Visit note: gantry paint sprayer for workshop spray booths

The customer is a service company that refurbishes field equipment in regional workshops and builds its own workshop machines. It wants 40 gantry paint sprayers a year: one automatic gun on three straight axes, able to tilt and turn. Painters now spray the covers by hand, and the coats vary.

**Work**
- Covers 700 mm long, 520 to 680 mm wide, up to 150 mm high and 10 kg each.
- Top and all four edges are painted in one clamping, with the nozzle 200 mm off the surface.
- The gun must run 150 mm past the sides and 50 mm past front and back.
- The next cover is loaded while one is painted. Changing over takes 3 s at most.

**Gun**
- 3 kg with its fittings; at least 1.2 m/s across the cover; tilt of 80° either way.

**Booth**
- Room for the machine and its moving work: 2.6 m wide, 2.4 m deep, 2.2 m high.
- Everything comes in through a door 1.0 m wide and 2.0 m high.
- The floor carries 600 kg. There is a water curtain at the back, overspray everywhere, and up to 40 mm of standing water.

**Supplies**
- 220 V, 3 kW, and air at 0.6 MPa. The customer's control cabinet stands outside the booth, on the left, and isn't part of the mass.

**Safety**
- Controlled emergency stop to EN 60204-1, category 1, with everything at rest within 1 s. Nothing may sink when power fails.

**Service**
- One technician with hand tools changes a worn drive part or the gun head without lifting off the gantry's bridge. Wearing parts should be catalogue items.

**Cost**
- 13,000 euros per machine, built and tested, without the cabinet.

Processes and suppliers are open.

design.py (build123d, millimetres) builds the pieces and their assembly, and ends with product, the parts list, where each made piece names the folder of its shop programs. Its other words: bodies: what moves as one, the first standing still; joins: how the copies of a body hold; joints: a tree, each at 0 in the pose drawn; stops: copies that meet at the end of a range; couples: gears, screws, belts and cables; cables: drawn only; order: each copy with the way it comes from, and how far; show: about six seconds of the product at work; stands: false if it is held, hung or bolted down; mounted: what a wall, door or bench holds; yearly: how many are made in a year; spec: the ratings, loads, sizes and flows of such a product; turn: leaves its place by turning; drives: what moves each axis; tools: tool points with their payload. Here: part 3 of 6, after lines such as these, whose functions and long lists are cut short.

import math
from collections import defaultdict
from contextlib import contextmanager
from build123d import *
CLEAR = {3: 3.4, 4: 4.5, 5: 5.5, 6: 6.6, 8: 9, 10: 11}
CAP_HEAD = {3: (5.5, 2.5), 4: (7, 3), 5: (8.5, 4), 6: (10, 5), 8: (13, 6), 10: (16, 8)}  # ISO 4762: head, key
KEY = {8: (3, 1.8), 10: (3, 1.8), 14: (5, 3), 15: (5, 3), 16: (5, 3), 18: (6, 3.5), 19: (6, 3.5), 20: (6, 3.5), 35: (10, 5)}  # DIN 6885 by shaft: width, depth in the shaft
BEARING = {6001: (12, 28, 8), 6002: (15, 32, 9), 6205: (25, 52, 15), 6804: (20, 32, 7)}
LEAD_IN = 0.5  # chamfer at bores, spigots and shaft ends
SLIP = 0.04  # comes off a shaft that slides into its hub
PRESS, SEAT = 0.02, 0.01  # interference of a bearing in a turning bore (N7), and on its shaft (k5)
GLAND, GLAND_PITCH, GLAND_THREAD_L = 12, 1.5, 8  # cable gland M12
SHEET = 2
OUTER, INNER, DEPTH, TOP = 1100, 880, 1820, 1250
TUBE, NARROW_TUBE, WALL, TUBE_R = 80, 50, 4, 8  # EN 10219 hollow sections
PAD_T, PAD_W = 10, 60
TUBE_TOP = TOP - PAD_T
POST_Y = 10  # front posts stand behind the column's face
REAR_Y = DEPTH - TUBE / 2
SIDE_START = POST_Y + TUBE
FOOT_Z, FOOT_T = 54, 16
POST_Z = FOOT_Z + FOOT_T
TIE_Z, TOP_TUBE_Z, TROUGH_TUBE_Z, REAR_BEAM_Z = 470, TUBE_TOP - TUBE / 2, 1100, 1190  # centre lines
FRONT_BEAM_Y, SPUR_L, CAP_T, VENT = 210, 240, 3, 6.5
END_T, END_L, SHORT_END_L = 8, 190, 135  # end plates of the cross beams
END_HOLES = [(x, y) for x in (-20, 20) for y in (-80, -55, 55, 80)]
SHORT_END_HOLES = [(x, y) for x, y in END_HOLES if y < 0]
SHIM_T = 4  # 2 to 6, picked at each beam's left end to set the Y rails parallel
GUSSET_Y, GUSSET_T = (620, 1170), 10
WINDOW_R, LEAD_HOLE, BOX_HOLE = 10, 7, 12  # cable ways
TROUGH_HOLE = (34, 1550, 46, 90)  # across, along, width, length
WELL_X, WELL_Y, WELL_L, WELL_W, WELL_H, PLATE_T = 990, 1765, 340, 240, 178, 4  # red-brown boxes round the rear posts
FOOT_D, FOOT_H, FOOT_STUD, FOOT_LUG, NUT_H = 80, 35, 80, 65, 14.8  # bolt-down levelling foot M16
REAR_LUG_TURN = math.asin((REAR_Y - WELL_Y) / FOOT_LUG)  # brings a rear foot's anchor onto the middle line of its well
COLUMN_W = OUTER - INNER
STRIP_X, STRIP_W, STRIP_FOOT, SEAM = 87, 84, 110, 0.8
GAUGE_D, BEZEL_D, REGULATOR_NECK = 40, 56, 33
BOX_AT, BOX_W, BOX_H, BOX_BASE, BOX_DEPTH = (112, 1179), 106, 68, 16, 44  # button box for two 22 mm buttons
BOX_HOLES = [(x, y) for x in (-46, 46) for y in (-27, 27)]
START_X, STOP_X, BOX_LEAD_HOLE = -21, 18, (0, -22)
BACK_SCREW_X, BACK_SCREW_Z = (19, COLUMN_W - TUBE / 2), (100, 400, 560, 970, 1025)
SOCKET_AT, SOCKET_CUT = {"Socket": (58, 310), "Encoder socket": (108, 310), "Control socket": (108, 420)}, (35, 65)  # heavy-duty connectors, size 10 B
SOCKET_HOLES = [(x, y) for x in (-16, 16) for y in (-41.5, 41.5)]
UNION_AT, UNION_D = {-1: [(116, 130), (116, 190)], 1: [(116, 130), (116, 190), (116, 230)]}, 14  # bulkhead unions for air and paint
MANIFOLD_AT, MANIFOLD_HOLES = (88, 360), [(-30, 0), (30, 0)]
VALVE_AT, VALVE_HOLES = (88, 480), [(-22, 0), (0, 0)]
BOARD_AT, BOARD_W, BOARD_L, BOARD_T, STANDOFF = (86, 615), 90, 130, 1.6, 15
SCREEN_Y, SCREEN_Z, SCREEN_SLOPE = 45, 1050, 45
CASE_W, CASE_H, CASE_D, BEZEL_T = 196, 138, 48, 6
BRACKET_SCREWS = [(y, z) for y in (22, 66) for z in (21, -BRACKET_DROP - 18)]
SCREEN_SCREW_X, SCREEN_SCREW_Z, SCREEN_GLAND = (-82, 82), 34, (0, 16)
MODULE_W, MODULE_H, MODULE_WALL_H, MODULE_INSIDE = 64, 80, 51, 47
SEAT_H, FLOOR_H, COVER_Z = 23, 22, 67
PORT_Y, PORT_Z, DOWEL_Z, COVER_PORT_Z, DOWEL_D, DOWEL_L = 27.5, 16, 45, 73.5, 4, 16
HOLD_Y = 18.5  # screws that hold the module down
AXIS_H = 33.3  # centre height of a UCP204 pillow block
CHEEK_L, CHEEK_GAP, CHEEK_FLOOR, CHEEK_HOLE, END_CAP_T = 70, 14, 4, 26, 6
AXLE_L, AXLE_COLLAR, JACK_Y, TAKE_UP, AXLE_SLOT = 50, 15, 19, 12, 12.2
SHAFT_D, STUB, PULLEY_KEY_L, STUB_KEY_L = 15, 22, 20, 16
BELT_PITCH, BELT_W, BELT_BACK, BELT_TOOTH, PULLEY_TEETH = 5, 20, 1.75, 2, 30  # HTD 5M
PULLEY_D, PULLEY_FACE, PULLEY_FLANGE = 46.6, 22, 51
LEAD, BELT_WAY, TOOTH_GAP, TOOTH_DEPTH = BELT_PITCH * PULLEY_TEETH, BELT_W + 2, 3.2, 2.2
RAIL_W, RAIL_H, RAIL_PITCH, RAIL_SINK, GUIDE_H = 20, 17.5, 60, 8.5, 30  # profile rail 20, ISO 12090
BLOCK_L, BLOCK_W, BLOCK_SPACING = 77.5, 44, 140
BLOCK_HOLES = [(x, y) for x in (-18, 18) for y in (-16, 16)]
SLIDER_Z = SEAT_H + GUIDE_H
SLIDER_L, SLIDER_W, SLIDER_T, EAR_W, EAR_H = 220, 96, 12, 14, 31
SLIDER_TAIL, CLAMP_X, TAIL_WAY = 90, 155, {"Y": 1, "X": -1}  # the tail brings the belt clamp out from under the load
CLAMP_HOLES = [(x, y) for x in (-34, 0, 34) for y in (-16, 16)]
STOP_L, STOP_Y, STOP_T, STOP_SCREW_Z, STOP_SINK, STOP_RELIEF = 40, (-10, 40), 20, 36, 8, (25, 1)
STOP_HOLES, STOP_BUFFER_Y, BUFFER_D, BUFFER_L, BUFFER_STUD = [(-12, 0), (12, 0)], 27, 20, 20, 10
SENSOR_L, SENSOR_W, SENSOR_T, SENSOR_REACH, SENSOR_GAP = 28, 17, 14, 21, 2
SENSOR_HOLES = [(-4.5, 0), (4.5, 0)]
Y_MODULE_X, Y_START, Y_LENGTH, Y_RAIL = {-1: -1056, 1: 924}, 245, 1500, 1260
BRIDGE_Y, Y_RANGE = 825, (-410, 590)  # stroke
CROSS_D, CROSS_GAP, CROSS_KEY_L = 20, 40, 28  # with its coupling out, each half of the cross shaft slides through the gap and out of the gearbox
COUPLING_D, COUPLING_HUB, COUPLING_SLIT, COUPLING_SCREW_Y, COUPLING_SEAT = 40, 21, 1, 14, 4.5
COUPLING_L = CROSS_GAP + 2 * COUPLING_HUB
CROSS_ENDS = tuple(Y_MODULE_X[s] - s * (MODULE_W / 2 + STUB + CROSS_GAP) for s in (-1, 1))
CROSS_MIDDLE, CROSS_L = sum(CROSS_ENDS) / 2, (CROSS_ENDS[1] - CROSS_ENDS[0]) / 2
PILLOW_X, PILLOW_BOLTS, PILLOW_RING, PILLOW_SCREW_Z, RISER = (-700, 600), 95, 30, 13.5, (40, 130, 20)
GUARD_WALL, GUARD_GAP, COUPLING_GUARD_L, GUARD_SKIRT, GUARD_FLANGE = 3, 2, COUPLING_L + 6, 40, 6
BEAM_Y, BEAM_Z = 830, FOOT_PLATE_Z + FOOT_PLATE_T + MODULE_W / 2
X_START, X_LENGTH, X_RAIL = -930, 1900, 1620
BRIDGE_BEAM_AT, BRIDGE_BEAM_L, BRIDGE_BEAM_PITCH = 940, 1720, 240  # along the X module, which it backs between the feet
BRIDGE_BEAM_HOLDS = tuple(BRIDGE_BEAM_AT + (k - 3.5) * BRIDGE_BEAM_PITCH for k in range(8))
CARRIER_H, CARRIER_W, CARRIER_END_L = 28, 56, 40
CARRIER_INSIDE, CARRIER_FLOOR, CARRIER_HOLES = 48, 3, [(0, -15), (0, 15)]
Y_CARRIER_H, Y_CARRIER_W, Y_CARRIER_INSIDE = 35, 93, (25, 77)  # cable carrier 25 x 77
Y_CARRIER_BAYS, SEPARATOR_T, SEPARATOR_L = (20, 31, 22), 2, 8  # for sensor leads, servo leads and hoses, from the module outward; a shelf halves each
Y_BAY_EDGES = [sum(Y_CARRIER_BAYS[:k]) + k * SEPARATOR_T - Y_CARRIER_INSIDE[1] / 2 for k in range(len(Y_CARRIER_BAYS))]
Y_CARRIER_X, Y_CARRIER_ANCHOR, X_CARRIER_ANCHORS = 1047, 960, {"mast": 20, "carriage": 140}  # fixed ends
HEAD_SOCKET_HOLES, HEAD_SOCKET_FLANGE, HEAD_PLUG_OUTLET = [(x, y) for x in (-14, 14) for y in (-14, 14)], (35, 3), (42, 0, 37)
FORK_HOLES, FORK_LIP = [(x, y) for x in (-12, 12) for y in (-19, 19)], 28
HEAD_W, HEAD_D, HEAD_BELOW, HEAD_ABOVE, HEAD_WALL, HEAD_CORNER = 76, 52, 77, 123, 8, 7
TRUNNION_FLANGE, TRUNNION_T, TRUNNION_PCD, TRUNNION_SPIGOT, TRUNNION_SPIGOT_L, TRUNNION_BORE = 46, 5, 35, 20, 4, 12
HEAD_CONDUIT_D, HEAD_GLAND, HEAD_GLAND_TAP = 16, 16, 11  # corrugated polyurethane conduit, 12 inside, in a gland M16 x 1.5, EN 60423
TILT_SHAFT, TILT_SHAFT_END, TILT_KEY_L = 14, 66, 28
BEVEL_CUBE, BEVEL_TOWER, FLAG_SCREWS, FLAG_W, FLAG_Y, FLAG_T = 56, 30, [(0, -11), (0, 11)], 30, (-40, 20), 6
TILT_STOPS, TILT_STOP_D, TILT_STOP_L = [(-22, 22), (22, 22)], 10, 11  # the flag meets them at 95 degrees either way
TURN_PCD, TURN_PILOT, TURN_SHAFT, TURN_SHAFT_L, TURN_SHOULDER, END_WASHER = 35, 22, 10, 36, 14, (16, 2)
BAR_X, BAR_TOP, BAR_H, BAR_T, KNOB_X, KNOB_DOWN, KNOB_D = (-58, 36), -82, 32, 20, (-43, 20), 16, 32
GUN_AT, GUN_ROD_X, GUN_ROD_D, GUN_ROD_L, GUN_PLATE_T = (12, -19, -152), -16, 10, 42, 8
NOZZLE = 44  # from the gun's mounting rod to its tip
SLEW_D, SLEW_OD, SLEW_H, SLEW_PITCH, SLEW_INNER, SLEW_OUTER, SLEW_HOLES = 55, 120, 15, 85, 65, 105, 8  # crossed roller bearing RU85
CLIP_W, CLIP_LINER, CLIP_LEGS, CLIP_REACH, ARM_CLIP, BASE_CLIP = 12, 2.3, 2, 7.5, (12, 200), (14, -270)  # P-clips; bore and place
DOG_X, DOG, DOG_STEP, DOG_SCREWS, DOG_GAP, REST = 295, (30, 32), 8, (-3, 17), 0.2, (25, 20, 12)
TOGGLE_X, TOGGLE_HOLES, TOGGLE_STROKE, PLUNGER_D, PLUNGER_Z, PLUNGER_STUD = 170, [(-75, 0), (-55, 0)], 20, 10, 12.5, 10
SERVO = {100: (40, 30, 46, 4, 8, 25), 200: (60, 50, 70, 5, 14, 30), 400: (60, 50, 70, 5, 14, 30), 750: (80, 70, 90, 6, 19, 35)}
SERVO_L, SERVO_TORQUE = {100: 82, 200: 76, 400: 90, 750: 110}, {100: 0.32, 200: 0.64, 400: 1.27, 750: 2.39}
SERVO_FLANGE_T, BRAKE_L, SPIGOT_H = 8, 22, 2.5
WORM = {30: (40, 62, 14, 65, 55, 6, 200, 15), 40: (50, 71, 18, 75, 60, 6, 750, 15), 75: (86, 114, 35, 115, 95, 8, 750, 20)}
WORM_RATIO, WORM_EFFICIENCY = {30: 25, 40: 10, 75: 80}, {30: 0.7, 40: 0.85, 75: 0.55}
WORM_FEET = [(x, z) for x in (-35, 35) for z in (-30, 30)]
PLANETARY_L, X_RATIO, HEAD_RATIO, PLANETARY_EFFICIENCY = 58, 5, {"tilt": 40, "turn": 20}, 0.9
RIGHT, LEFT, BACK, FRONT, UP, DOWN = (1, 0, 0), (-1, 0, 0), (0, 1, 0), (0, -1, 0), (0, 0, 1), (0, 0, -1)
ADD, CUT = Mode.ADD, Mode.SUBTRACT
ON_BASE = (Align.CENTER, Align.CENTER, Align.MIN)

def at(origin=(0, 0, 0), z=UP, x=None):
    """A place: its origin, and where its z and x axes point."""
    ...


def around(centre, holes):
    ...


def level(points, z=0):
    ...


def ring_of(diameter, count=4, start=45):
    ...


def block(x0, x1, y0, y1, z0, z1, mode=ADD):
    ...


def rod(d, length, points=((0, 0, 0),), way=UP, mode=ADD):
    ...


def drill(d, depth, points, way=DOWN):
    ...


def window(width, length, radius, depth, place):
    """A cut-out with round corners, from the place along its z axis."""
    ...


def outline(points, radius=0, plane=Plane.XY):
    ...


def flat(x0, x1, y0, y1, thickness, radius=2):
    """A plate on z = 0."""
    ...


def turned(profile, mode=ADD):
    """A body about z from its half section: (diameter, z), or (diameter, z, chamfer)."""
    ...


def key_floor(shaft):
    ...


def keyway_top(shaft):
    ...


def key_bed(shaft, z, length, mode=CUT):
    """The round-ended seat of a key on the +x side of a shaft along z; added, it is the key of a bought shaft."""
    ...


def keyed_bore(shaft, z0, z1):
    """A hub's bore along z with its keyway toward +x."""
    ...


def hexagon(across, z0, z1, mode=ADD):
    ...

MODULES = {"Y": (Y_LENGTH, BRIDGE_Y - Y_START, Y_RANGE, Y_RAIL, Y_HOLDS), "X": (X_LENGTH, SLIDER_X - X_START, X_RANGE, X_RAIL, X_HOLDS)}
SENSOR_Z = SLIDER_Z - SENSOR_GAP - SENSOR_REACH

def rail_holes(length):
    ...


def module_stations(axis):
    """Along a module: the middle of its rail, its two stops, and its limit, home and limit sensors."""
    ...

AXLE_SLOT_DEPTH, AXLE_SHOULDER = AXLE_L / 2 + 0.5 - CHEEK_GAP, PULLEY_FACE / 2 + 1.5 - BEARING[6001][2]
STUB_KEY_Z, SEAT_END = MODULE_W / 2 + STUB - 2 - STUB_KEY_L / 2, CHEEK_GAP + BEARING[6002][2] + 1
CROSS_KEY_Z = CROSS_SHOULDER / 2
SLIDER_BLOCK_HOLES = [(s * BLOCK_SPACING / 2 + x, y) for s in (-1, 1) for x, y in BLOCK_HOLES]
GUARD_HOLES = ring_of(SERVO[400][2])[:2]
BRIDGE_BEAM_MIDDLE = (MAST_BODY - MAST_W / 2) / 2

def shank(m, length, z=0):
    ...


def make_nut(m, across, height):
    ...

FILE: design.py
def rail_section(play):
    w, waist = RAIL_W / 2 + play, RAIL_W / 2 - 2.7 + play
    half = [(w, -play), (w, 7.9), (waist, 10.2), (waist, 11.9), (w, 14), (w, RAIL_H - 0.9 + play), (w - 0.9, RAIL_H + play)]
    return outline(half + [(-y, z) for y, z in half[::-1]], plane=Plane.YZ)


def make_rail(length):
    holes = [(x, 0, RAIL_H) for x in rail_holes(length)]
    with BuildPart() as rail:
        extrude(rail_section(0), length / 2, both=True)
        drill(6, RAIL_H, holes)
        drill(9.5, RAIL_SINK, holes)
    return rail.part


def make_block():
    with BuildPart() as guide:
        block(-25.25, 25.25, -BLOCK_W / 2, BLOCK_W / 2, 4.6, GUIDE_H)
        block(-BLOCK_L / 2, BLOCK_L / 2, 0.6 - BLOCK_W / 2, BLOCK_W / 2 - 0.6, 4.6, GUIDE_H - 1.3)  # ball returns and wipers
        extrude(rail_section(0.1), BLOCK_L, both=True, mode=CUT)
        drill(5, 6.5, level(BLOCK_HOLES, GUIDE_H))
    return guide.part


def pulley_rim():
    half = PULLEY_FACE / 2
    with BuildSketch(Plane.XY.offset(-half)) as teeth:
        Circle(PULLEY_D / 2)
        with PolarLocations(PULLEY_D / 2, PULLEY_TEETH):
            SlotOverall(2 * TOOTH_DEPTH, TOOTH_GAP, mode=CUT)
    extrude(teeth.sketch, PULLEY_FACE)
    rod(PULLEY_FLANGE, 1.5, [(0, 0, half), (0, 0, -half - 1.5)])

def make_drive_pulley():
    with BuildPart() as pulley:
        pulley_rim()
        rod(20, 2 * CHEEK_GAP, [(0, 0, -CHEEK_GAP)])
        keyed_bore(SHAFT_D, -CHEEK_GAP, CHEEK_GAP)
    return pulley.part


def make_idler_pulley():
    with BuildPart() as pulley:
        pulley_rim()
        drill(BEARING[6001][1] - 3, 2 * CHEEK_GAP, [(0, 0, CHEEK_GAP)])
        for s in (-1, 1):
            drill(BEARING[6001][1] - PRESS, CHEEK_GAP, [(0, 0, s * AXLE_SHOULDER)], (0, 0, s))
    return pulley.part


def make_belt(axis):
    """Round two pulleys on z, the first at the origin; an open length whose ends meet in the clamp, drawn endless"""
    centres, radius = MODULES[axis][0] + CHEEK_L, PULLEY_D / 2

    def point(s, depth):
        second, s = divmod(s, centres + LEAD / 2)
        turn = max(s - centres, 0) * 2 * math.pi / LEAD
        x, y = min(s, centres) + (radius - depth) * math.sin(turn), (radius - depth) * math.cos(turn)
        return (centres - x, -y) if second % 2 else (x, y)

    tooth = ((-1.5, 0), (-0.8, BELT_TOOTH), (0.8, BELT_TOOTH), (1.5, 0))
    inside = [point(k * BELT_PITCH + s, depth - 0.03) for k in range(int(2 * centres + LEAD) // BELT_PITCH) for s, depth in tooth]
    with BuildSketch(Plane.XY.offset(-BELT_W / 2)) as back:
        with Locations((centres / 2, 0)):
            SlotCenterToCenter(centres, PULLEY_D + 2 * BELT_BACK)
    return Solid.extrude(Face(back.sketch.face().outer_wire(), [Wire.make_polygon(level(inside, -BELT_W / 2))]), (0, 0, BELT_W))


def make_buffer(d, length):
    with BuildPart() as buffer:
        turned([(0, 0), (d, 0), (d, length, 1.5), (0, length)])
        shank(6, BUFFER_STUD)
    return buffer.part


def make_sensor():
    """Senses toward +y; its lead leaves toward -y."""
    with BuildPart() as sensor:
        flat(-SENSOR_W / 2, SENSOR_W / 2, SENSOR_REACH - SENSOR_L, SENSOR_REACH, SENSOR_T, 1.5)
        drill(CLEAR[3], SENSOR_T, level(SENSOR_HOLES, SENSOR_T))
    return sensor.part


def coupling_screws(x, end):
    return [(x, s * COUPLING_SCREW_Y, end * (COUPLING_L - COUPLING_HUB) / 2) for s in (-1, 1)]


def make_coupling():
    """Both hubs are half shells, open toward +x, so that it drops out between its shafts; the disc packs are drawn as grooves"""
    half, gap, d = COUPLING_L / 2, CROSS_GAP / 2, COUPLING_D
    with BuildPart() as coupling:
        side = [(30, gap - 10), (30, gap - 7), (d, gap - 7), (d, half, 1), (0, half)]
        turned([*((p[0], -p[1], *p[2:]) for p in side[::-1]), (d, 10 - gap), (d, gap - 10), *side])
        for end, bore in ((-1, CROSS_D), (1, SHAFT_D - SLIP)):
            block(-COUPLING_SLIT / 2, d, -d, d, *sorted((end * (gap - 1), end * half)), CUT)
            drill(bore, COUPLING_HUB + 1, [(0, 0, end * half)], (0, 0, -end))
            drill(5, d / 2, coupling_screws(0, end), LEFT)
    return coupling.part


def coupling_cap(end, bore):
    with BuildPart() as cap:
        rod(COUPLING_D, COUPLING_HUB, [(0, 0, end * CROSS_GAP / 2)], (0, 0, end))
        block(-COUPLING_D, COUPLING_SLIT / 2, -COUPLING_D, COUPLING_D, -COUPLING_L, COUPLING_L, CUT)
        drill(bore, COUPLING_L, [(0, 0, COUPLING_L / 2)])
        drill(CLEAR[5], COUPLING_D, coupling_screws(0, end), RIGHT)
        drill(9.5, COUPLING_D, coupling_screws(COUPLING_SEAT, end), RIGHT)
        if end > 0:
            block(0, keyway_top(SHAFT_D), -KEY[SHAFT_D][0] / 2, KEY[SHAFT_D][0] / 2, 0, COUPLING_L, CUT)
    return cap.part


def make_coupling_cap():
    """Clamps the cross shaft at any angle: the bridge is squared with these two caps slack."""
    return coupling_cap(-1, CROSS_D)


def make_keyed_coupling_cap():
    return coupling_cap(1, SHAFT_D - SLIP)


def make_pillow_block():
    """UCP204, with its shaft along x."""
    with BuildPart() as housing:
        flat(-19, 19, -63.5, 63.5, 14, 12)
        extrude(outline([(-38, 14), (38, 14), (29, AXIS_H + 10), (-29, AXIS_H + 10)], plane=Plane.YZ), 8, both=True)
        rod(64, 20, [(-10, 0, AXIS_H)], RIGHT)
        drill(PILLOW_RING + 0.1, 40, [(-20, 0, AXIS_H)], RIGHT)
        drill(12, 14, [(0, s * PILLOW_BOLTS / 2, 14) for s in (-1, 1)])
    return housing.part


def make_pillow_ring():
    with BuildPart() as ring:
        turned([(CROSS_D, -13), (PILLOW_RING, -13), (PILLOW_RING, 18), (CROSS_D, 18)])
        drill(6, PILLOW_RING / 2, [(0, 0, PILLOW_SCREW_Z)], BACK)
    return ring.part


def servo_length(watts, brake):
    return SERVO_L[watts] + BRAKE_L * brake


def servo_plugs(watts, brake=False):
    """Where the power and the encoder lead leave a servo."""
    x, length = SERVO[watts][0] / 2 + 8, servo_length(watts, brake)
    return (x, 0, 38 - length), (x, 0, 12 - length)


def make_servo(watts, brake=False):
    """Its flange is on z = 0 and its shaft points along +z; the encoder is under the tail cap."""
    side, pilot, circle, screw, shaft, _ = SERVO[watts]
    length, corner = servo_length(watts, brake), circle - CAP_HEAD[screw][0] - 4
    with BuildPart() as case:
        with BuildSketch():
            RectangleRounded(side, side, side / 12)
        extrude(amount=-SERVO_FLANGE_T)
        for z0, z1, less in ((SERVO_FLANGE_T, length - 22, 0), (length - 22, length, 4)):
            with BuildSketch(Plane.XY.offset(-z0)):
                Rectangle(side - less, side - less)
                Rectangle(corner - less, corner - less, rotation=45, mode=Mode.INTERSECT)
            extrude(amount=z0 - z1)
        for x, _, z in servo_plugs(watts, brake):
            block(side / 2 - 4, x, -7, 7, z - 8, z + 8)
        rod(pilot, SPIGOT_H)
        drill(CLEAR[screw], SERVO_FLANGE_T, level(ring_of(circle)))
        drill(shaft + 0.1, SERVO_L[watts] - 18, [(0, 0, SPIGOT_H)])
        drill(side / 2 + 0.6, SERVO_L[watts] - 45, [(0, 0, -14.5)])
    return case.part


def make_servo_rotor(watts):
    side, _, _, _, shaft, reach = SERVO[watts]
    with BuildPart() as rotor:
        turned([(0, 22 - SERVO_L[watts]), (shaft, 22 - SERVO_L[watts]), (shaft, reach, LEAD_IN), (0, reach)])
        rod(side / 2, SERVO_L[watts] - 45.2, [(0, 0, -14.6)], DOWN)
        key_bed(shaft, reach / 2 + 3, reach - 12, ADD)
    return rotor.part


def input_sleeve(watts):
    """Diameter and length of the hub in a reducer that takes this servo's shaft."""
    return SERVO[watts][4] + 10, SERVO[watts][5] + 2


def servo_seat(watts, face, tapped=True):
    """Cuts a reducer's input side for a servo whose flange lies at this place."""
    _, pilot, circle, screw, _, _ = SERVO[watts]
    d, length = input_sleeve(watts)
    with Locations(face):
        Cylinder(pilot / 2, SPIGOT_H + 0.5, align=ON_BASE, mode=CUT)
        Cylinder(d / 2 + 0.1, length + 0.1, align=ON_BASE, mode=CUT)
        if tapped:
            with Locations(*ring_of(circle)):
                Cylinder(screw / 2, 11, align=ON_BASE, mode=CUT)


def make_reducer_input(watts, gear_d, gear_end):
    """The hub that takes the servo's shaft, with the worm or sun gear drawn plain; z = 0 is the servo's flange."""
    d, length = input_sleeve(watts)
    with BuildPart() as hub:
        turned([(0, SPIGOT_H + 1), (d, SPIGOT_H + 1), (d, length), (gear_d, length), (gear_d, gear_end), (0, gear_end)])
        keyed_bore(SERVO[watts][4], 0, SERVO[watts][5])
    return hub.part


def worm_servo_place(size):
    half, neck = WORM[size][0], WORM[size][7]
    return at((size, half + neck, 0), FRONT)


def worm_sizes(size):
    """Diameter and end of the worm, diameter and width of the wheel, diameter of the hollow shaft."""
    half, thickness, bore, *_, neck = WORM[size]
    worm = 0.4 * size
    return worm, 2 * half + neck - 14, 2 * size - worm - 0.6, thickness // 3, bore + 12


def make_worm_case(size):
    """Its hollow shaft lies on z, and its worm along y."""
    half, thickness, _, circle, pilot, screw, watts, neck = WORM[size]
    worm, worm_end, wheel, wheel_w, sleeve = worm_sizes(size)
    side, barrel, t = SERVO[watts][0], 0.6 * size + 6, thickness / 2
    with BuildPart() as case:
        extrude(outline([(-half, -half), (size + barrel, -half), (size + barrel, half), (-half, half)], 6), t - 5, both=True)
        if size == 40:
            block(6 - half, half - 6, -half, 16 - half, -t, t)  # the feet
        for s in (-1, 1):
            for y in (-0.5, 0, 0.5):  # cooling ribs
                block(size + barrel - 4, size + barrel, y * half - 4, y * half + 4, -t, t, CUT)
            rod(circle + 2.2 * screw, t, way=(0, 0, s))
            rod(pilot, t + SPIGOT_H, way=(0, 0, s))
            drill(pilot - 10, 1, [(0, 0, s * (t + SPIGOT_H))], (0, 0, -s))
            drill(screw, 13, level(ring_of(circle), s * t), (0, 0, -s))
        rod(2 * barrel - 6, neck, [(size, half, 0)], BACK)
        with BuildSketch(Plane(worm_servo_place(size))):
            RectangleRounded(side, side, side / 12)
        extrude(amount=11)
        servo_seat(watts, worm_servo_place(size))
        drill(worm + 0.2, worm_end + 0.1, [(size, half + neck, 0)], FRONT)
        drill(wheel + 1, wheel_w + 0.2, [(0, 0, wheel_w / 2 + 0.1)])
        drill(sleeve + 0.1, thickness + 10, [(0, 0, t + 5)])
        if size == 40:
            drill(screw, 15, [(x, -half, z) for x, z in WORM_FEET], BACK)
    return case.part


def make_worm(size):
    return make_reducer_input(WORM[size][6], *worm_sizes(size)[:2])


def make_worm_wheel(size):
    _, _, wheel, wheel_w, sleeve = worm_sizes(size)
    end = WORM[size][1] / 2 + SPIGOT_H
    with BuildPart() as output:
        rod(sleeve, 2 * end, [(0, 0, -end)])
        rod(wheel, wheel_w, [(0, 0, -wheel_w / 2)])
        keyed_bore(WORM[size][2], -end, end)
    return output.part


def make_x_reducer():
    """Planetary, with a hollow output on z = 0; the servo's screws pass right through it."""
    side, _, circle, screw, _, _ = SERVO[400]
    with BuildPart() as case:
        with BuildSketch():
            RectangleRounded(side + 2, side + 2, 6)
        extrude(amount=-PLANETARY_L)
        rod(CHEEK_HOLE, SPIGOT_H)
        drill(CLEAR[screw], PLANETARY_L, level(ring_of(circle)))
        servo_seat(400, Pos(0, 0, -PLANETARY_L), tapped=False)
        drill(23.1, STUB + 4 + SPIGOT_H, [(0, 0, SPIGOT_H)])
        drill(44.2, 8.2, [(0, 0, 4.1 - STUB)])
    return case.part


def make_x_reducer_output():
    with BuildPart() as output:
        rod(23, STUB + 2, way=DOWN)
        rod(44, 8, [(0, 0, 4 - STUB)], DOWN)
        keyed_bore(SHAFT_D, -STUB, 0)
        drill(10.4, 2, [(0, 0, -STUB - 4)], UP)
    return output.part


def make_turn_reducer():
    """Planetary, with its face on z = 0 and its shaft along +z."""
    with BuildPart() as case:
        for z0, z1 in ((0, 12), (PLANETARY_L - 14, PLANETARY_L)):
            with BuildSketch(Plane.XY.offset(-z0)):
                RectangleRounded(42, 42, 3)
            extrude(amount=z0 - z1)
        rod(41, PLANETARY_L, way=DOWN)
        rod(TURN_PILOT, SPIGOT_H)
        drill(4, 10, level(ring_of(TURN_PCD)))
        servo_seat(100, Pos(0, 0, -PLANETARY_L))
        drill(TURN_SHOULDER + 0.1, PLANETARY_L, [(0, 0, SPIGOT_H)])
        drill(30.2, 14.2, [(0, 0, -13.9)])
    return case.part


def make_turn_reducer_output():
    shoulder = HEAD_WALL - HEAD_BELOW - BAR_TOP
    with BuildPart() as output:
        turned([(0, -28), (30, -28), (30, -14), (TURN_SHOULDER, -14), (TURN_SHOULDER, shoulder), (TURN_SHAFT, shoulder), (TURN_SHAFT, TURN_SHAFT_L, LEAD_IN), (0, TURN_SHAFT_L)])
        key_bed(TURN_SHAFT, (shoulder + TURN_SHAFT_L) / 2, 18, ADD)
        drill(4, 12, [(0, 0, TURN_SHAFT_L)])
    return output.part


BEVEL_SERVO = at((0, BEVEL_CUBE / 2 + BEVEL_TOWER, BEVEL_CUBE / 2), FRONT)
BEVEL_SENSOR_Z = BEVEL_CUBE + 5 - SENSOR_GAP - SENSOR_REACH


def make_tilt_reducer():
    """Right-angle planetary; its face is on z = 0, its hollow shaft on z and its tower along +y."""
    half = BEVEL_CUBE / 2
    with BuildPart() as case:
        flat(-half, half, -half, half, BEVEL_CUBE, 4)
        with BuildSketch(Plane(BEVEL_SERVO)):
            RectangleRounded(42, 42, 3)
        extrude(amount=BEVEL_TOWER + 1)
        rod(FORK_LIP, SPIGOT_H, way=DOWN)
        drill(4, 10, level(FORK_HOLES), UP)
        drill(5, 11, level(TILT_STOPS, BEVEL_CUBE))
        drill(3, 7, [(x, -half, BEVEL_SENSOR_Z) for x, _ in SENSOR_HOLES], BACK)
        servo_seat(100, BEVEL_SERVO)
        drill(9.2, half + BEVEL_TOWER, [BEVEL_SERVO.position], FRONT)
        drill(22.1, BEVEL_CUBE + SPIGOT_H, [(0, 0, BEVEL_CUBE)])
        drill(40.2, 10.2, [(0, 0, half + 5.1)])
    return case.part


def make_tilt_reducer_output():
    with BuildPart() as output:
        rod(22, BEVEL_CUBE + 1)
        rod(40, 10, [(0, 0, BEVEL_CUBE / 2 - 5)])
        rod(32, 4.5, [(0, 0, BEVEL_CUBE + 0.5)])
        keyed_bore(TILT_SHAFT, 0, BEVEL_CUBE - 8)
        drill(4, 4.5, level(FLAG_SCREWS, BEVEL_CUBE + 5))
    return output.part


def make_slew_outer():
    holes = level(ring_of(SLEW_OUTER, SLEW_HOLES, 22.5), SLEW_H)
    with BuildPart() as ring:
        turned([(SLEW_PITCH + 0.2, 0), (SLEW_OD, 0, 0.7), (SLEW_OD, SLEW_H, 0.7), (SLEW_PITCH + 0.2, SLEW_H), (SLEW_PITCH + 0.2, 11.6), (SLEW_PITCH + 8.4, SLEW_H / 2), (SLEW_PITCH + 0.2, 3.4)])
        drill(CLEAR[5], SLEW_H, holes)
        drill(9.5, 5.4, holes)
    return ring.part


def make_slew_inner():
    with BuildPart() as ring:
        turned([(SLEW_D, 0, 0.7), (SLEW_PITCH, 0), (SLEW_PITCH, 3.5), (SLEW_PITCH + 8, SLEW_H / 2), (SLEW_PITCH, 11.5), (SLEW_PITCH, SLEW_H), (SLEW_D, SLEW_H, 0.7)])
        drill(5, SLEW_H, level(ring_of(SLEW_INNER, SLEW_HOLES, 0), SLEW_H))
    return ring.part


GUN_LUG_X = GUN_ROD_X - GUN_AT[0]
GUN_PORTS = {"atomising": (-4, -21, 20), "fan": (4, -21, 9), "pilot": (-24, 6, 25), "paint": (-60, -18, -14)}  # the mouths point toward -x


def make_gun():
    """A compact automatic spray gun, pointing down: air cap with two horns, body, piston housing, needle knob, fan valve and holder."""
    with BuildPart() as gun:
        block(-16, 16, -14, 14, -16, 16)
        turned([(0, 4 - NOZZLE), (5, 4 - NOZZLE), (18, -34), (18, -30), (30, -30, 1), (30, -21, 1), (22, -21), (22, -16), (28, -16), (28, 28, 1), (12, 28), (12, 30), (18, 30), (18, 36, 1), (0, 36)])
        for s in (-1, 1):
            block(s * 9 - 2.5, s * 9 + 2.5, -3, 3, -NOZZLE, -30)
        drill(1, 12, [(0, 0, -NOZZLE)], UP)
        rod(8, 8, [(16, 0, -8)], RIGHT)
        rod(13, 8, [(24, 0, -8)], RIGHT)
        block(GUN_LUG_X - 9, -16, -9, 9, -14, 9)
        drill(GUN_ROD_D, 18, [(GUN_LUG_X, -9, 0)], BACK)
        drill(5, 12, [(GUN_LUG_X, 0, -14)], UP)
        for name, (x, y, z) in GUN_PORTS.items():
            rod(11, 8 - x if name == "paint" else 16, [(x, y, z)], RIGHT)
            if name != "pilot":
                rod(8, -y, [(x + 11 if name != "paint" else 2, y, z)], BACK)
    return gun.part


def make_knob():
    with BuildPart() as knob:
        turned([(0, 0), (14, 0), (14, 4), (KNOB_D, 4, 1), (KNOB_D, 13, 1.5), (0, 13)])
        rod(2.5, 13, level(ring_of(KNOB_D + 0.6, 18)), mode=CUT)
        shank(6, 30)
    return knob.part


PLUNGER_COLLAR, PLUNGER_END = (34, 6), DOG_X - DOG_STEP - TOGGLE_X


def make_toggle_clamp():
    """A push-pull clamp whose plunger points toward +x, locked past centre as it pulls; its links and handle are drawn shut on the body"""
    start, collar = PLUNGER_COLLAR
    with BuildPart() as clamp:
        flat(-85, 72, -12, 12, 4)
        block(-40, 70, -6, 6, 4, PLUNGER_Z)
        rod(17, 114, [(-42, 0, PLUNGER_Z)], RIGHT)
        block(30, 42, -19, -6, 10, 20)
        extrude(outline([(32, 20), (42, 20), (72, -22), (63, -28)], 2, Plane.XZ.offset(14)), 4, dir=FRONT)
        drill(PLUNGER_D + 0.1, 72, [(start, 0, PLUNGER_Z)], RIGHT)
        drill(PLUNGER_D + 3.2, collar + TOGGLE_STROKE, [(start, 0, PLUNGER_Z)], RIGHT)
        drill(CLEAR[5], 4, level(TOGGLE_HOLES, 4))
    return clamp.part


def make_plunger():
    start, collar = PLUNGER_COLLAR
    with BuildPart() as plunger:
        for d, length in ((PLUNGER_D + 3, collar), (PLUNGER_D, PLUNGER_END - start), (6, PLUNGER_END - start + PLUNGER_STUD)):
            rod(d, length, [(start, 0, PLUNGER_Z)], RIGHT)
    return plunger.part


def make_gauge():
    """Its bezel lies on z = 0, and its M40 body passes through the panel."""
    with BuildPart() as case:
        turned([(0, -GAUGE_STUB), (10, -GAUGE_STUB), (10, -26), (GAUGE_D, -26), (GAUGE_D, 0), (BEZEL_D, 0), (BEZEL_D, 5, 2), (GAUGE_D, 5), (GAUGE_D - 2, 1), (0, 1)])
        rod(2.5, 1.5, [(0, 0, 1)])
        extrude(outline([(3, -5), (5, -3), (-10, 12)], plane=Plane.XY.offset(2.2)), 0.5, dir=UP)
    return case.part


def make_gauge_dial():
    with BuildPart() as dial:
        turned([(2.5, 1), (GAUGE_D - 2, 1), (GAUGE_D - 2, 2), (2.5, 2)])
        with Locations((0, 0, 2)), PolarLocations(GAUGE_D / 2 - 4.5, 11, -45, 297):
            Box(4, 0.7, 0.6, mode=CUT)
    return dial.part


REGULATOR_PORTS = ((-27, -14, -38), (27, -14, -38))  # inlet and outlet; the mouths point toward -y
GAUGE_PORT, GAUGE_STUB = (0, 28, -38), 42


def make_regulator():
    """Its shoulder lies on z = 0, behind the panel."""
    with BuildPart() as regulator:
        block(-20, 20, -20, 20, -50, -24)
        turned([(0, -24), (40, -24), (40, 0), (REGULATOR_NECK, 0), (REGULATOR_NECK, 12), (29, 12), (29, 18), (31, 18), (30, 44, 2), (0, 44)])
        rod(3, 24, level(ring_of(32, 10), 20), mode=CUT)
        rod(12, 62, [(-31, 0, -38)], RIGHT)
        rod(11, 14, REGULATOR_PORTS, BACK)
        rod(9, 8, [GAUGE_PORT], FRONT)
    return regulator.part


def make_box_base():
    with BuildPart() as base:
        flat(-BOX_W / 2, BOX_W / 2, -BOX_H / 2, BOX_H / 2, BOX_BASE, 4)
        window(BOX_W - 26, BOX_H - 6, 3, BOX_BASE, Pos(0, 0, 3))
        drill(CLEAR[4], BOX_BASE, level(BOX_HOLES, BOX_BASE))
        drill(BOX_HOLE + 5, 3, [(*BOX_LEAD_HOLE, 3)])
    return base.part


def make_box_cover():
    with BuildPart() as cover:
        with BuildSketch(Plane.XY.offset(BOX_BASE)):
            RectangleRounded(BOX_W, BOX_H, 4)
        extrude(amount=BOX_DEPTH - BOX_BASE)
        fillet(cover.edges().group_by(Axis.Z)[-1], 2)
        window(BOX_W - 26, BOX_H - 6, 3, BOX_DEPTH - BOX_BASE - 3, Pos(0, 0, BOX_BASE))
        drill(CLEAR[4], BOX_DEPTH, level(BOX_HOLES, BOX_DEPTH))
        drill(8, 7, level(BOX_HOLES, BOX_DEPTH))
        drill(22, 3, [(x, 0, BOX_DEPTH) for x in (START_X, STOP_X)])
    return cover.part


def make_button(head_d, height):
    """A 22 mm push button with its contact block; z = 0 is the cover's face."""
    with BuildPart() as button:
        turned([(0, -3), (22, -3), (22, 0), (28, 0), (28, 7), (20, 7), (20, height - 9), (head_d, height - 9), (head_d, height, 3), (0, height)] if head_d > 28 else
               [(0, -3), (22, -3), (22, 0), (28, 0), (28, 8, 1), (head_d, 8), (head_d, height, 1), (0, height)])
        block(-14, 14, -14, 14, -30, -3)
    return button.part


def make_screen():
    """Its bezel lies on z = 0, the rim of the case."""
    with BuildPart() as screen:
        flat(2 - CASE_W / 2, CASE_W / 2 - 2, 1 - CASE_H / 2, CASE_H / 2 - 1, BEZEL_T, 4)
        block(4 - CASE_W / 2, CASE_W / 2 - 4, SHEET - CASE_H / 2, CASE_H / 2 - SHEET, -20, 0)
        window(152, 90, 1, 1, Pos(0, 0, BEZEL_T - 1))
        for s in (-1, 1):
            drill(3, 8, [(x, s * (CASE_H / 2 - SHEET), SCREEN_SCREW_Z - CASE_D) for x in SCREEN_SCREW_X], (0, -s, 0))
    return screen.part


def make_screen_glass():
    with BuildPart() as glass:
        with BuildSketch(Plane.XY.offset(BEZEL_T - 1)):
            RectangleRounded(152, 90, 1)
        extrude(amount=0.8)
    return glass.part


def make_gland(m, across, bore):
    with BuildPart() as gland:
        turned([(bore, -GLAND_THREAD_L), (m, -GLAND_THREAD_L), (m, 5.5), (across * 1.1, 5.5), (across * 1.1, 22, 2.4), (bore, 22)])
        hexagon(across, 0, 3.5)
        drill(bore, 4, [(0, 0, 4)])
    return gland.part


def make_conduit_gland():
    with BuildPart() as gland:
        add(make_gland(HEAD_GLAND, 22, TRUNNION_BORE))
        drill(HEAD_CONDUIT_D, 14, [(0, 0, 22)])
    return gland.part


def make_union():
    with BuildPart() as union:
        turned([(6, -20), (UNION_D, -20), (UNION_D, 12, 1), (6, 12)])
        hexagon(17, 0, 5)
        drill(6, 5, [(0, 0, 5)])
    return union.part


def make_socket(code):
    """A bulkhead housing with its coded insert, whose terminals are at z = -14; 15 of its 42 contacts are drawn"""
    width, length = SOCKET_CUT
    with BuildPart() as socket:
        flat(-21.5, 21.5, -46.5, 46.5, 4, 4)
        flat(-21.5, 21.5, -36, 36, 29, 4)
        block(1 - width / 2, width / 2 - 1, 1 - length / 2, length / 2 - 1, -14, 0)
        window(width, length, 2, 14, Pos(0, 0, 15))
        drill(3, 8, [(x, y, 15) for x in (-9, 0, 9) for y in range(-24, 25, 12)])
        block(code - 2, code + 2, length / 2 - 3, length / 2, 15, 27)
        drill(CLEAR[4], 4, level(SOCKET_HOLES, 4))
    return socket.part


def make_head_socket():
    """Its flange lies on z = 0 and its terminals are at z = -8; the contacts are left off"""
    side, thickness = HEAD_SOCKET_FLANGE
    with BuildPart() as socket:
        flat(-side / 2, side / 2, -side / 2, side / 2, thickness, 3)
        turned([(0, -8), (18, -8, LEAD_IN), (18, 0), (23, 0), (23, 20, LEAD_IN), (18, 20), (18, 10), (0, 10)])
        block(7, 10, -1.5, 1.5, 10, 19)
        drill(CLEAR[3], thickness, level(HEAD_SOCKET_HOLES, thickness))
    return socket.part


def make_head_plug():
    """An angled plug, screwed on its socket; its leads leave toward +x."""
    reach, _, height = HEAD_PLUG_OUTLET
    with BuildPart() as plug:
        turned([(23, 10), (28, 10, 1), (28, 26, 1), (22, 26), (22, height + 11, 3), (0, height + 11), (0, 20), (23, 20)])
        rod(20, reach, [(0, 0, height)], RIGHT)
    return plug.part


MANIFOLD_INLET, MANIFOLD_PORTS = (18, -24, 10), [(x, 24, 10) for x in (-21, -7, 7, 21)]
VALVE_PORTS, VALVE_PLUG = [(-11, -48, 10), (-11, 27, 10)], (30, 30, 11)


def make_manifold():
    with BuildPart() as manifold:
        flat(-37, 37, -10, 10, 20)
        rod(12, 16, MANIFOLD_PORTS, FRONT)
        rod(12, 14, [MANIFOLD_INLET], BACK)
        drill(CLEAR[4], 20, level(MANIFOLD_HOLES, 20))
    return manifold.part


def make_valve():
    with BuildPart() as valve:
        flat(-32, 12, -13, 13, 20, 1)
        flat(12, 46, -11, 11, 22, 2)
        block(18, 42, 11, 30, 1, 21)
        rod(11, VALVE_PORTS[1][1] - VALVE_PORTS[0][1], VALVE_PORTS[:1], BACK)
        rod(18, 22, [(-11, -28, 1)])  # the regulator in its inlet, and its knob
        rod(12, 7, [(-11, -28, 23)])
        drill(CLEAR[4], 20, level(VALVE_HOLES, 20))
    return valve.part


def make_earth_tag():
    """Its wire leaves along +x."""
    with BuildPart() as tag:
        rod(10, 0.8)
        block(0, 12, -2, 2, 0, 0.8)
        rod(5, 9, [(9, 0, 2.6)], RIGHT)
        drill(5.3, 0.8, [(0, 0, 0.8)])
    return tag.part


def make_standoff():
    return make_nut(3, 5.5, STANDOFF)


def end_link(width, inside, height):
    """The last link of a cable carrier, which runs off toward -x."""
    half = CARRIER_END_L / 2
    block(-half, half, -width / 2, width / 2, 0, height)
    block(-half, half, -inside / 2, inside / 2, CARRIER_FLOOR, height, CUT)
    drill(CLEAR[4], CARRIER_FLOOR, level(CARRIER_HOLES, CARRIER_FLOOR))


def make_carrier_end():
    with BuildPart() as link:
        end_link(CARRIER_W, CARRIER_INSIDE, CARRIER_H + 8)
    return link.part


def make_y_carrier_end():
    """With two dividers and a shelf, as every second link of this carrier has them."""
    (height, width), start = Y_CARRIER_INSIDE, -CARRIER_END_L / 2
    with BuildPart() as link:
        end_link(Y_CARRIER_W, width, Y_CARRIER_H)
        for edge in Y_BAY_EDGES[1:]:
            block(start, start + SEPARATOR_L, edge - SEPARATOR_T, edge, 0, (Y_CARRIER_H + height) / 2)
        block(start, start + SEPARATOR_L, -width / 2, width / 2, (Y_CARRIER_H - SEPARATOR_T) / 2, (Y_CARRIER_H + SEPARATOR_T) / 2)
    return link.part


# ---------------------------------------------------------------- the assembly line: where each copy goes, on which body, and in what order

placed, bodies, joins, order = defaultdict(list), defaultdict(list, frame=[]), [], []
joints, couples, stops, drives = [], [], [], []
benches = [order]
BODY_CHAIN = ["frame", "bridge", "carriage", "mast", "head", "arm", "front spindle", "rear spindle"]


def xyz(vector):
    return [round(v, 4) + 0.0 for v in vector]


def spot(place, point=(0, 0, 0)):
    return xyz((place * Pos(point)).position)


def heading(place, way=UP):
    return xyz((place * Pos(way)).position - place.position)


def copy_of(piece, place, body="frame", **joined):
    """One more copy of a piece; weld=, press= and so on name the copies that it is joined to."""
    placed[piece].append(place)
    name = f"{piece}-{len(placed[piece])}"
    bodies[body].append(name)
    joins.extend([name, other, how] for how, others in joined.items() for other in others)
    return name


def put(names, way=UP, travel=60, **how):
    first = len(benches) > 1 and not benches[-1]
    benches[-1].append({"put": list(names), **({} if first else how or {"from": list(way), "travel": travel})})


def fit(piece, place, way=UP, travel=60, body="frame", **joined):
    """Puts a copy in its place; it comes from way, in its own coordinates."""
    name = copy_of(piece, place, body, **joined)
    put([name], heading(place, way), travel)
    return name


@contextmanager
def group(name, way=UP, travel=100, **how):
    """What is fitted inside this block is built on the bench, and goes in as one."""
    benches.append([])
    yield
    order.append({"group": name, "steps": benches.pop()})
    put(["@" + name], way, travel, **how)


def screws(piece, place, points, way=UP, body="frame", room=5, **how):
    """Screws whose heads look along way."""
    names = [copy_of(piece, place * at(p, way), body) for p in points]
    put(names, heading(place, way), int(piece.rpartition("x")[2]) + room, **how)
    return names


def key(place, shaft, z, length, body):
    return fit(f"Key {KEY[shaft][0]}x{length}", place * at((key_floor(shaft), 0, z), RIGHT, UP), UP, 15, body)


def bearing(number, place, way, travel, outer, inner):
    """outer and inner: the body of each ring, and the copy that it is pressed to, if any."""
    rings = [copy_of(f"Bearing {number} {name}", place, body, press=held) for name, (body, *held) in (("outer", outer), ("inner", inner))]
    put(rings, heading(place, way), travel)
    return rings


def hinge(name, on, place, limits=None, moves=None):
    joints.append({"name": name, "type": "hinge", "on": on, "moves": moves or name, "at": spot(place), "axis": heading(place), **({"range": list(limits)} if limits else {})})


def slide(name, on, moves, place, axis, limits, **more):
    joints.append({"name": name, "type": "slide", "on": on, "moves": moves, "at": spot(place), "axis": list(axis), "range": list(limits), **more})


def sensor(place, body):
    fit("Sensor", place, UP, 30, body)
    screws("Screw M3x20", place, level(SENSOR_HOLES, SENSOR_T), UP, body)


def end_stop(place, facing, body, room=5):
    """A stop with its buffer, which looks along the stop's x axis or against it."""
    fit("Stop", place, UP, 30, body)
    screws("Screw M6x20", place, level(STOP_HOLES, STOP_T - STOP_SINK), UP, body, room)
    return fit("Buffer", place * at((facing * STOP_L / 2, STOP_BUFFER_Y, STOP_T / 2), (facing, 0, 0)), UP, 20, body)


def carrier_end(place, body, sheet=0, piece="Carrier end"):
    """sheet: the thickness under it, where its screws take nuts."""
    fit(piece, place, UP, 50, body)
    screws(f"Button screw M4x{16 if sheet > 4 else 12}", place, level(CARRIER_HOLES, CARRIER_FLOOR), UP, body)
    if sheet:
        put([copy_of("Lock nut M4", place * at(p, DOWN), body) for p in level(CARRIER_HOLES, -sheet)], heading(place, DOWN), 15)


def clinch_nuts(sheet, place, points, way=UP):
    put([copy_of("Clinch nut M4", place * at(p, way), press=[sheet]) for p in points], heading(place, way), 10)


def socket(piece, place):
    fit(piece, place, UP, 30)
    screws("Screw M4x10", place, level(SOCKET_HOLES, 4))


def gland(piece, nut, place):
    """In a sheet whose outer face lies at this place."""
    fit(piece, place, UP, 30)
    fit(nut, place * at((0, 0, -SHEET), DOWN), UP, 30)


def earth_stud(place, sheet):
    """The tag lies inside, at this place; the washer bites through the paint outside."""
    fit("Earth tag", place, UP, 20)
    screws("Button screw M5x12", place, [(0, 0, 0.8)])
    for piece, z in (("Toothed washer", sheet), ("Nut M5", sheet + 0.6)):
        fit(piece, place * at((0, 0, -z), DOWN), UP, 20)


def p_clip(bore, place, body):
    fit(f"P-clip {bore}", place, UP, 30, body)
    screws("Button screw M4x8", place, [(bore / 2 + CLIP_REACH, 0, CLIP_LEGS)], UP, body)


def reducer(kind, place, servo_place, way, travel, on, axis, output_body, **how):
    """Case, input and output of a bought reducer."""
    parts = [copy_of(kind, place, on), copy_of(kind + " input", servo_place, axis + " rotor"), copy_of(kind + " output", place, output_body)]
    put(parts, heading(place, way), travel, **how)
    return parts


plugs = {}


def servo(axis, watts, place, gears, on, follows, ratio, turn=0, brake=False, screw=None, screw_ways=({},), **how):
    """A servo on a reducer; its rotor follows the reducer's output. Its screws are shared out evenly among screw_ways."""
    _, _, circle, m, _, reach = SERVO[watts]
    name, case = f"Servo {watts} W" + " with brake" * brake, place * Rot(0, 0, turn)
    parts = [copy_of(name, case, on), copy_of(name + " rotor", place, axis + " rotor")]
    put(parts, heading(place, DOWN), reach + 10, **how)
    holes = level(ring_of(circle), -SERVO_FLANGE_T)
    share = len(holes) // len(screw_ways)
    for k, screw_way in enumerate(screw_ways):
        screws(screw or f"Screw M{m}x16", place, holes[k * share:(k + 1) * share], DOWN, on, **screw_way)
    hinge(axis + " rotor", on, place)
    couples.append({"follows": axis + " rotor", "drive": follows, "ratio": ratio, "between": gears[1:], "unit": True})
    plugs[axis] = [case * Pos(p) for p in servo_plugs(watts, brake)]
    return parts


def drive(joint, motor, watts, ratio, efficiency, speed, radius=None, brake=False):
    """radius: of the pulley or pinion of a slide. A servo gives three times its rated torque for a moment; speed is the controller's limit."""
    rated = SERVO_TORQUE[watts] * ratio * efficiency * (1000 / radius if radius else 1)
    drives.append({"joint": joint, "by": motor, "rated": round(rated, 1), "peak": round(3 * rated, 1), "speed": speed, "brake": brake})

def side_frame(s):
    """One welded side, with its column; the right one has a lowered outer tube and a trough for the cable carrier."""
    inward, post_x, first = (-s, 0, 0), s * (OUTER - TUBE / 2), min(s * INNER, s * (OUTER - TUBE))

    def across(piece, x, y, z, way, weld):
        return fit(piece, at((x, y, z), RIGHT, FRONT), way, 200, weld=weld)

    def lengthwise(piece, x, z, weld):
        return fit(piece, at((x, SIDE_START, z), BACK), DOWN, 100, weld=weld)

    rear = fit("Rear post", Pos(post_x, REAR_Y, POST_Z))
    links = [across("Post link", first + NARROW_TUBE * (s > 0), REAR_Y, z, (0, 0, -s), [rear]) for z in (TIE_Z, TROUGH_TUBE_Z)]
    rear_header = across("Header", first, REAR_Y, TOP_TUBE_Z, (0, 0, -s), [rear])
    inner = fit("Inner post", Pos(s * (INNER + NARROW_TUBE / 2), REAR_Y, POST_Z), inward, 100, weld=[*links, rear_header])
    fit("Foot plate", at((post_x, REAR_Y, FOOT_Z), UP, (s, 0, 0)), DOWN, weld=[rear, inner])
    tie = lengthwise("Side tube", post_x, TIE_Z, [rear])
    outer = lengthwise("Trough tube", post_x, TROUGH_TUBE_Z, [rear]) if s > 0 else lengthwise("Side tube", post_x, TOP_TUBE_Z, [rear])
    upper = lengthwise("Side tube", INNER + TUBE / 2, TOP_TUBE_Z, [rear_header]) if s > 0 else outer
    front = fit("Front post", Pos(post_x, POST_Y + TUBE / 2, POST_Z), FRONT, 100, weld=[tie, outer])
    header = across("Header", first, POST_Y + TUBE / 2, TOP_TUBE_Z, RIGHT, [front] + [upper] * (s > 0))
    fit("Foot plate", at((post_x, POST_Y + TUBE / 2, FOOT_Z), UP, (s, 0, 0)), DOWN, weld=[front])
    if s > 0:
        fit("Tube cap", Pos(post_x, REAR_Y, TUBE_TOP), weld=[rear])
        carrier = upper
        for y in GUSSET_Y:
            fit("Gusset", at((INNER, y, TOP_TUBE_Z - TUBE / 2), FRONT), LEFT, 200, weld=[upper, outer])
        floor = at((INNER + TUBE, DEPTH - TUBE, TROUGH_TUBE_Z + TUBE / 2), FRONT)
        fit("Trough", floor, BACK, 150, weld=[outer])
        fit("Trough edge guard", floor * at((TROUGH_HOLE[0], SHEET, TROUGH_HOLE[1]), BACK), UP, 150)
    else:
        carrier = fit("Beam spur", at((-INNER - TUBE / 2, SIDE_START, TOP_TUBE_Z), BACK), UP, weld=[header])
        fit("Tube cap", at((-INNER - TUBE / 2, SIDE_START + SPUR_L, TOP_TUBE_Z), BACK), weld=[carrier])
    for (place, short), weld in zip(beam_seats(s), ([carrier], [inner], [inner, rear_header])):
        fit("Short beam pad" if short else "Beam pad", place, weld=weld)
    fit("Module pad", y_module_place(s), weld=[upper, rear_header if s > 0 else rear])
    name = "Right" if s > 0 else "Left"
    with group(name.lower() + " column", FRONT, 120):
        column_at = Pos(s * INNER, 0, 0)
        shell = fit(name + " column", column_at, weld=[front, header])
        clinch_nuts(shell, column_at, [(s * BACK_SCREW_X[0], SIDE_START - SHEET, z) for z in BACK_SCREW_Z], FRONT)
        if s > 0:
            clinch_nuts(shell, column_at, [(x, SHEET, z) for x, z in around(BOX_AT, BOX_HOLES)], BACK)
            fit("Box grommet", column_at * at((BOX_AT[0] + BOX_LEAD_HOLE[0], 0, BOX_AT[1] + BOX_LEAD_HOLE[1]), FRONT), UP, 20)
        else:
            clinch_nuts(shell, column_at, [(0, y, SCREEN_Z + z) for y, z in BRACKET_SCREWS], LEFT)
        fit(name + " strip", at((s * (INNER + STRIP_X), SHEET, 0), FRONT), weld=[shell])
    fit("Column cap", Pos(s * (INNER + COLUMN_W / 2), 0, TOP - SHEET), weld=[shell])
    for y, floor, lug in ((POST_Y + TUBE / 2, 0, BACK), (REAR_Y, PLATE_T, (s * math.cos(REAR_LUG_TURN), -math.sin(REAR_LUG_TURN), 0))):
        with group(f"foot {s} {floor}", DOWN, 100):
            fit("Levelling foot", at((post_x, y, floor), UP, lug))
            fit("Nut M16", Pos(post_x, y, FOOT_Z - NUT_H), UP, 100)


def beam_seats(s):
    """Where the front beam, the rear tie and the rear beam meet a side frame, and whether the plate is the short one."""
    x, inward = s * INNER, (-s, 0, 0)
    return [(at((x, FRONT_BEAM_Y, TOP_TUBE_Z), inward, UP), False), (at((x, REAR_Y, TIE_Z), inward, (0, -s, 0)), False), (at((x, REAR_Y, REAR_BEAM_Z), inward, (0, -s, 0)), True)]


def y_module_place(s):
    return at((Y_MODULE_X[s], Y_START, TOP), UP, BACK)


Y_GEARBOX = at((CROSS_MIDDLE, REAR_Y, TOP + AXIS_H), LEFT, UP)  # its servo points to the rear, out of the mast's way


def build_frame():
    for s in (-1, 1):
        with group(f"well {s}", UP, 200):
            pan = fit("Well", at((s * WELL_X, WELL_Y, 0), (s, 0, 0), (0, s, 0)))
            for e in (-1, 1):
                fit("Well end", at((s * WELL_X + e * (WELL_L / 2 - PLATE_T), WELL_Y, 0), (e, 0, 0), (0, e, 0)), weld=[pan])
    for s in (-1, 1):
        with group(f"side frame {s}", UP, 300):
            side_frame(s)
    for k, (name, way) in enumerate((("front beam", UP), ("rear tie", BACK), ("rear beam", UP))):
        seats = [beam_seats(s)[k] for s in (-1, 1)]
        with group(name, way, 200):
            beam = fit("Cross beam", at(spot(seats[0][0], (0, 0, PAD_T + SHIM_T + END_T)), RIGHT, FRONT))
            for (place, short), shim in zip(seats, (SHIM_T, 0)):
                fit("Short end plate" if short else "End plate", place * Pos(0, 0, PAD_T + shim), DOWN, weld=[beam])
            if name == "rear beam":
                fit("Gearbox plate", Y_GEARBOX * Pos(0, 0, WORM[40][1] / 2), RIGHT, weld=[beam])
                for x in PILLOW_X:
                    fit("Riser", Pos(x, REAR_Y, REAR_BEAM_Z + TUBE / 2), weld=[beam])
        for (place, short), shim in zip(seats, (SHIM_T, 0)):
            if shim:
                put([copy_of("Short shim" if short else "Shim", place * Pos(0, 0, PAD_T))], way, 200)
            screws(f"Screw M8x{16 + shim}", place, level(SHORT_END_HOLES if short else END_HOLES, PAD_T + shim + END_T))


PITCH_RADIUS = LEAD / (2 * math.pi)


def belt_module(axis, name, place, stub, on, moves, way, sensors=True):
    """Builds a module on the bench, screws it down and shuts it; stub is the side on which its shaft stands out."""
    length, slider_x, limits, rail, holds = MODULES[axis]
    middle, stop_x, sensor_x = module_stations(axis)
    joint, shaft_body, idler_body = axis.lower(), axis.lower() + " shaft", name + " idler"
    shaft_at, idler_at = place * at((length + CHEEK_L / 2, 0, AXIS_H), (0, stub, 0), UP), place * at((-CHEEK_L / 2, 0, AXIS_H), FRONT)
    slider_at = place * Pos(slider_x, 0, SLIDER_Z)
    caps = (place * at((-CHEEK_L, 0, 0), LEFT, FRONT), place * at((length + CHEEK_L, 0, 0), RIGHT))

    def cheeks(piece, x):
        for s in (-1, 1):
            fit(piece, place * at((x, s * MODULE_W / 2, AXIS_H), (0, -s, 0), (s, 0, 0)), DOWN, 60, on)

    with group(name + " module", way, 150):
        base = fit(axis + " base", place, body=on)
        if axis == "X":
            fit("Bridge beam", place * at((BRIDGE_BEAM_AT, -BRIDGE_BEAM_MIDDLE, 0), LEFT, BACK), BACK, 30, on)
            screws("Screw M5x30", place, [(x, y, FLOOR_H) for x in BRIDGE_BEAM_HOLDS for y in (-HOLD_Y, HOLD_Y)], UP, on)
        fit(axis + " rail", place * Pos(middle, 0, SEAT_H), body=on)
        screws("Screw M5x16", place, [(middle + x, 0, SEAT_H + RAIL_H - RAIL_SINK) for x in rail_holes(rail)], UP, on)
        for s in (-1, 1):
            fit(axis + " block", place * Pos(slider_x + s * BLOCK_SPACING / 2, 0, SEAT_H), RIGHT, length - slider_x + 100, moves)
        with group(name + " slider", heading(place), 60):
            tail = slider_at * at(x=(TAIL_WAY[axis], 0, 0))
            slider = fit("Slider", tail, body=moves)
            clamp = fit("Belt clamp", tail * Pos(CLAMP_X, 0, 0), DOWN, 20, moves)
            screws("Screw M5x16", tail * Pos(CLAMP_X, 0, 0), level(CLAMP_HOLES, SLIDER_T - 5), UP, moves)
        screws("Screw M5x12", slider_at, level(SLIDER_BLOCK_HOLES, SLIDER_T - 5), UP, moves)
        for x, out in ((0, LEFT), (length, RIGHT)):
            dowels = [copy_of("Dowel", place * at((x - DOWEL_L / 2, y, DOWEL_Z), RIGHT), on, press=[base]) for y in (-PORT_Y, PORT_Y)]
            put(dowels, heading(place, out), 20)
        with group(name + " drive head", heading(place, RIGHT), 40):
            shaft = fit("Pulley shaft", shaft_at, body=shaft_body)
            key(shaft_at, SHAFT_D, 0, PULLEY_KEY_L, shaft_body)
            pulley = fit("Drive pulley", shaft_at, DOWN, 50, shaft_body)
            for s in (-1, 1):
                bearing(6002, shaft_at * at((0, 0, s * CHEEK_GAP), (0, 0, s)), UP, 50, (on,), (shaft_body, shaft))
            cheeks("Drive cheek", length + CHEEK_L / 2)
            key(shaft_at, SHAFT_D, STUB_KEY_Z, STUB_KEY_L, shaft_body)
        with group(name + " idler head", heading(place, LEFT), 40):
            axle = fit("Idler axle", idler_at, body=on)
            idler = fit("Idler pulley", idler_at * Rot(0, 0, 90), UP, 50, idler_body)
            for s in (-1, 1):
                bearing(6001, idler_at * at((0, 0, s * AXLE_SHOULDER), (0, 0, s)), UP, 30, (idler_body, idler), (on, axle))
            cheeks("Idler cheek", -CHEEK_L / 2)
            screws("Screw M5x45", caps[0], [(x, AXIS_H, 0) for x in (-JACK_Y, JACK_Y)], UP, on)
        belt = copy_of(axis + " belt", idler_at, on)
        put([belt], in_place="threaded")
        for piece, cap in zip(("Idler cap", "Drive cap"), caps):
            fit(piece, cap, UP, 30, on)
            screws("Screw M5x90", cap, [(x, PORT_Z, END_CAP_T) for x in (-PORT_Y, PORT_Y)], UP, on)
        for x, facing, end in zip(stop_x, (1, -1), limits):
            stops.append({"joint": joint, "at": end, "between": [slider, end_stop(place * at((x, -MODULE_W / 2, STOP_SCREW_Z), FRONT), facing, on)]})
        for x in sensor_x * sensors:
            sensor(place * at((x, -MODULE_W / 2, SENSOR_Z), FRONT), on)
    screws("Screw M5x30", place, [(x, y, FLOOR_H) for x in holds for y in (-HOLD_Y, HOLD_Y)], UP, on)
    fit(axis + " cover", place * Pos(-CHEEK_L, 0, 0), UP, 40, on)
    for cap in caps:
        screws("Screw M5x20", cap, [(x, COVER_PORT_Z, END_CAP_T) for x in (-PORT_Y, PORT_Y)], UP, on)
    hinge(idler_body, on, place * at((-CHEEK_L / 2, 0, AXIS_H), BACK))
    couples.append({"follows": idler_body, "drive": shaft_body, "between": [idler, pulley], "belt": belt})
    couples.append({"follows": shaft_body, "drive": joint, "ratio": 360 / LEAD, "between": [pulley, clamp], "belt": belt})
    return shaft_at, slider_at


def build_y_axis():
    gears = reducer("Worm gearbox 040", Y_GEARBOX, Y_GEARBOX * worm_servo_place(40), DOWN, 100, "frame", "y", "y shaft")
    screws("Screw M6x20", Y_GEARBOX, level(ring_of(WORM[40][3]), WORM[40][1] / 2 + PAD_T))
    motor = servo("y", 750, Y_GEARBOX * worm_servo_place(40), gears, "frame", "y shaft", WORM_RATIO[40])
    for s, x, end in zip((-1, 1), PILLOW_X, CROSS_ENDS):
        half, foot = at(spot(Y_GEARBOX), (s, 0, 0), UP), Pos(x, REAR_Y, TOP)
        with group(f"cross shaft {s}", (s, 0, 0), 60):
            fit("Cross shaft", half, body="y shaft")
            key(half, WORM[40][2], CROSS_KEY_Z, CROSS_KEY_L, "y shaft")
        ring = foot * at((0, 0, AXIS_H), RIGHT)
        put([copy_of("Pillow block", foot), copy_of("Pillow block ring", ring, "y shaft")], (s, 0, 0), 600)
        screws("Screw M10x30", foot, [(0, e * PILLOW_BOLTS / 2, 14) for e in (-1, 1)])
        screws("Set screw M6x6", ring, [(0, CROSS_D / 2 + 6, PILLOW_SCREW_Z)], BACK, "y shaft")
        _, slider_at = belt_module("Y", "right y" if s > 0 else "left y", y_module_place(s), s, "frame", "bridge", UP, s > 0)
        coupling = at((end + s * CROSS_GAP / 2, REAR_Y, TOP + AXIS_H), (s, 0, 0), UP)
        put([copy_of("Coupling", coupling, "y shaft")], path=[[0, 0, -CROSS_D / 2 - 1], [0, 80, 0]])
        for hub, piece in ((-1, "Coupling cap"), (1, "Keyed coupling cap")):
            fit(piece, coupling, RIGHT, 30, "y shaft")
            screws("Screw M5x16", coupling, coupling_screws(COUPLING_SEAT, hub), RIGHT, "y shaft")
        guard = at((Y_MODULE_X[s] - s * MODULE_W / 2, REAR_Y, TOP + AXIS_H), (-s, 0, 0), (0, -s, 0))
        fit("Coupling guard", guard, BACK, 90)
        screws("Screw M5x16", guard, level(GUARD_HOLES, GUARD_FLANGE))
    slide("y", "frame", "bridge", slider_at, BACK, Y_RANGE)
    hinge("y shaft", "frame", Y_GEARBOX)
    drive("y", motor, 750, WORM_RATIO[40], WORM_EFFICIENCY[40], 750, PITCH_RADIUS)
    carrier_end(at((Y_CARRIER_X, Y_CARRIER_ANCHOR, TROUGH_TUBE_Z + TUBE / 2 + SHEET), UP, FRONT), "frame", piece="Y carrier end")


X_MODULE = at((X_START, BEAM_Y, BEAM_Z), BACK)
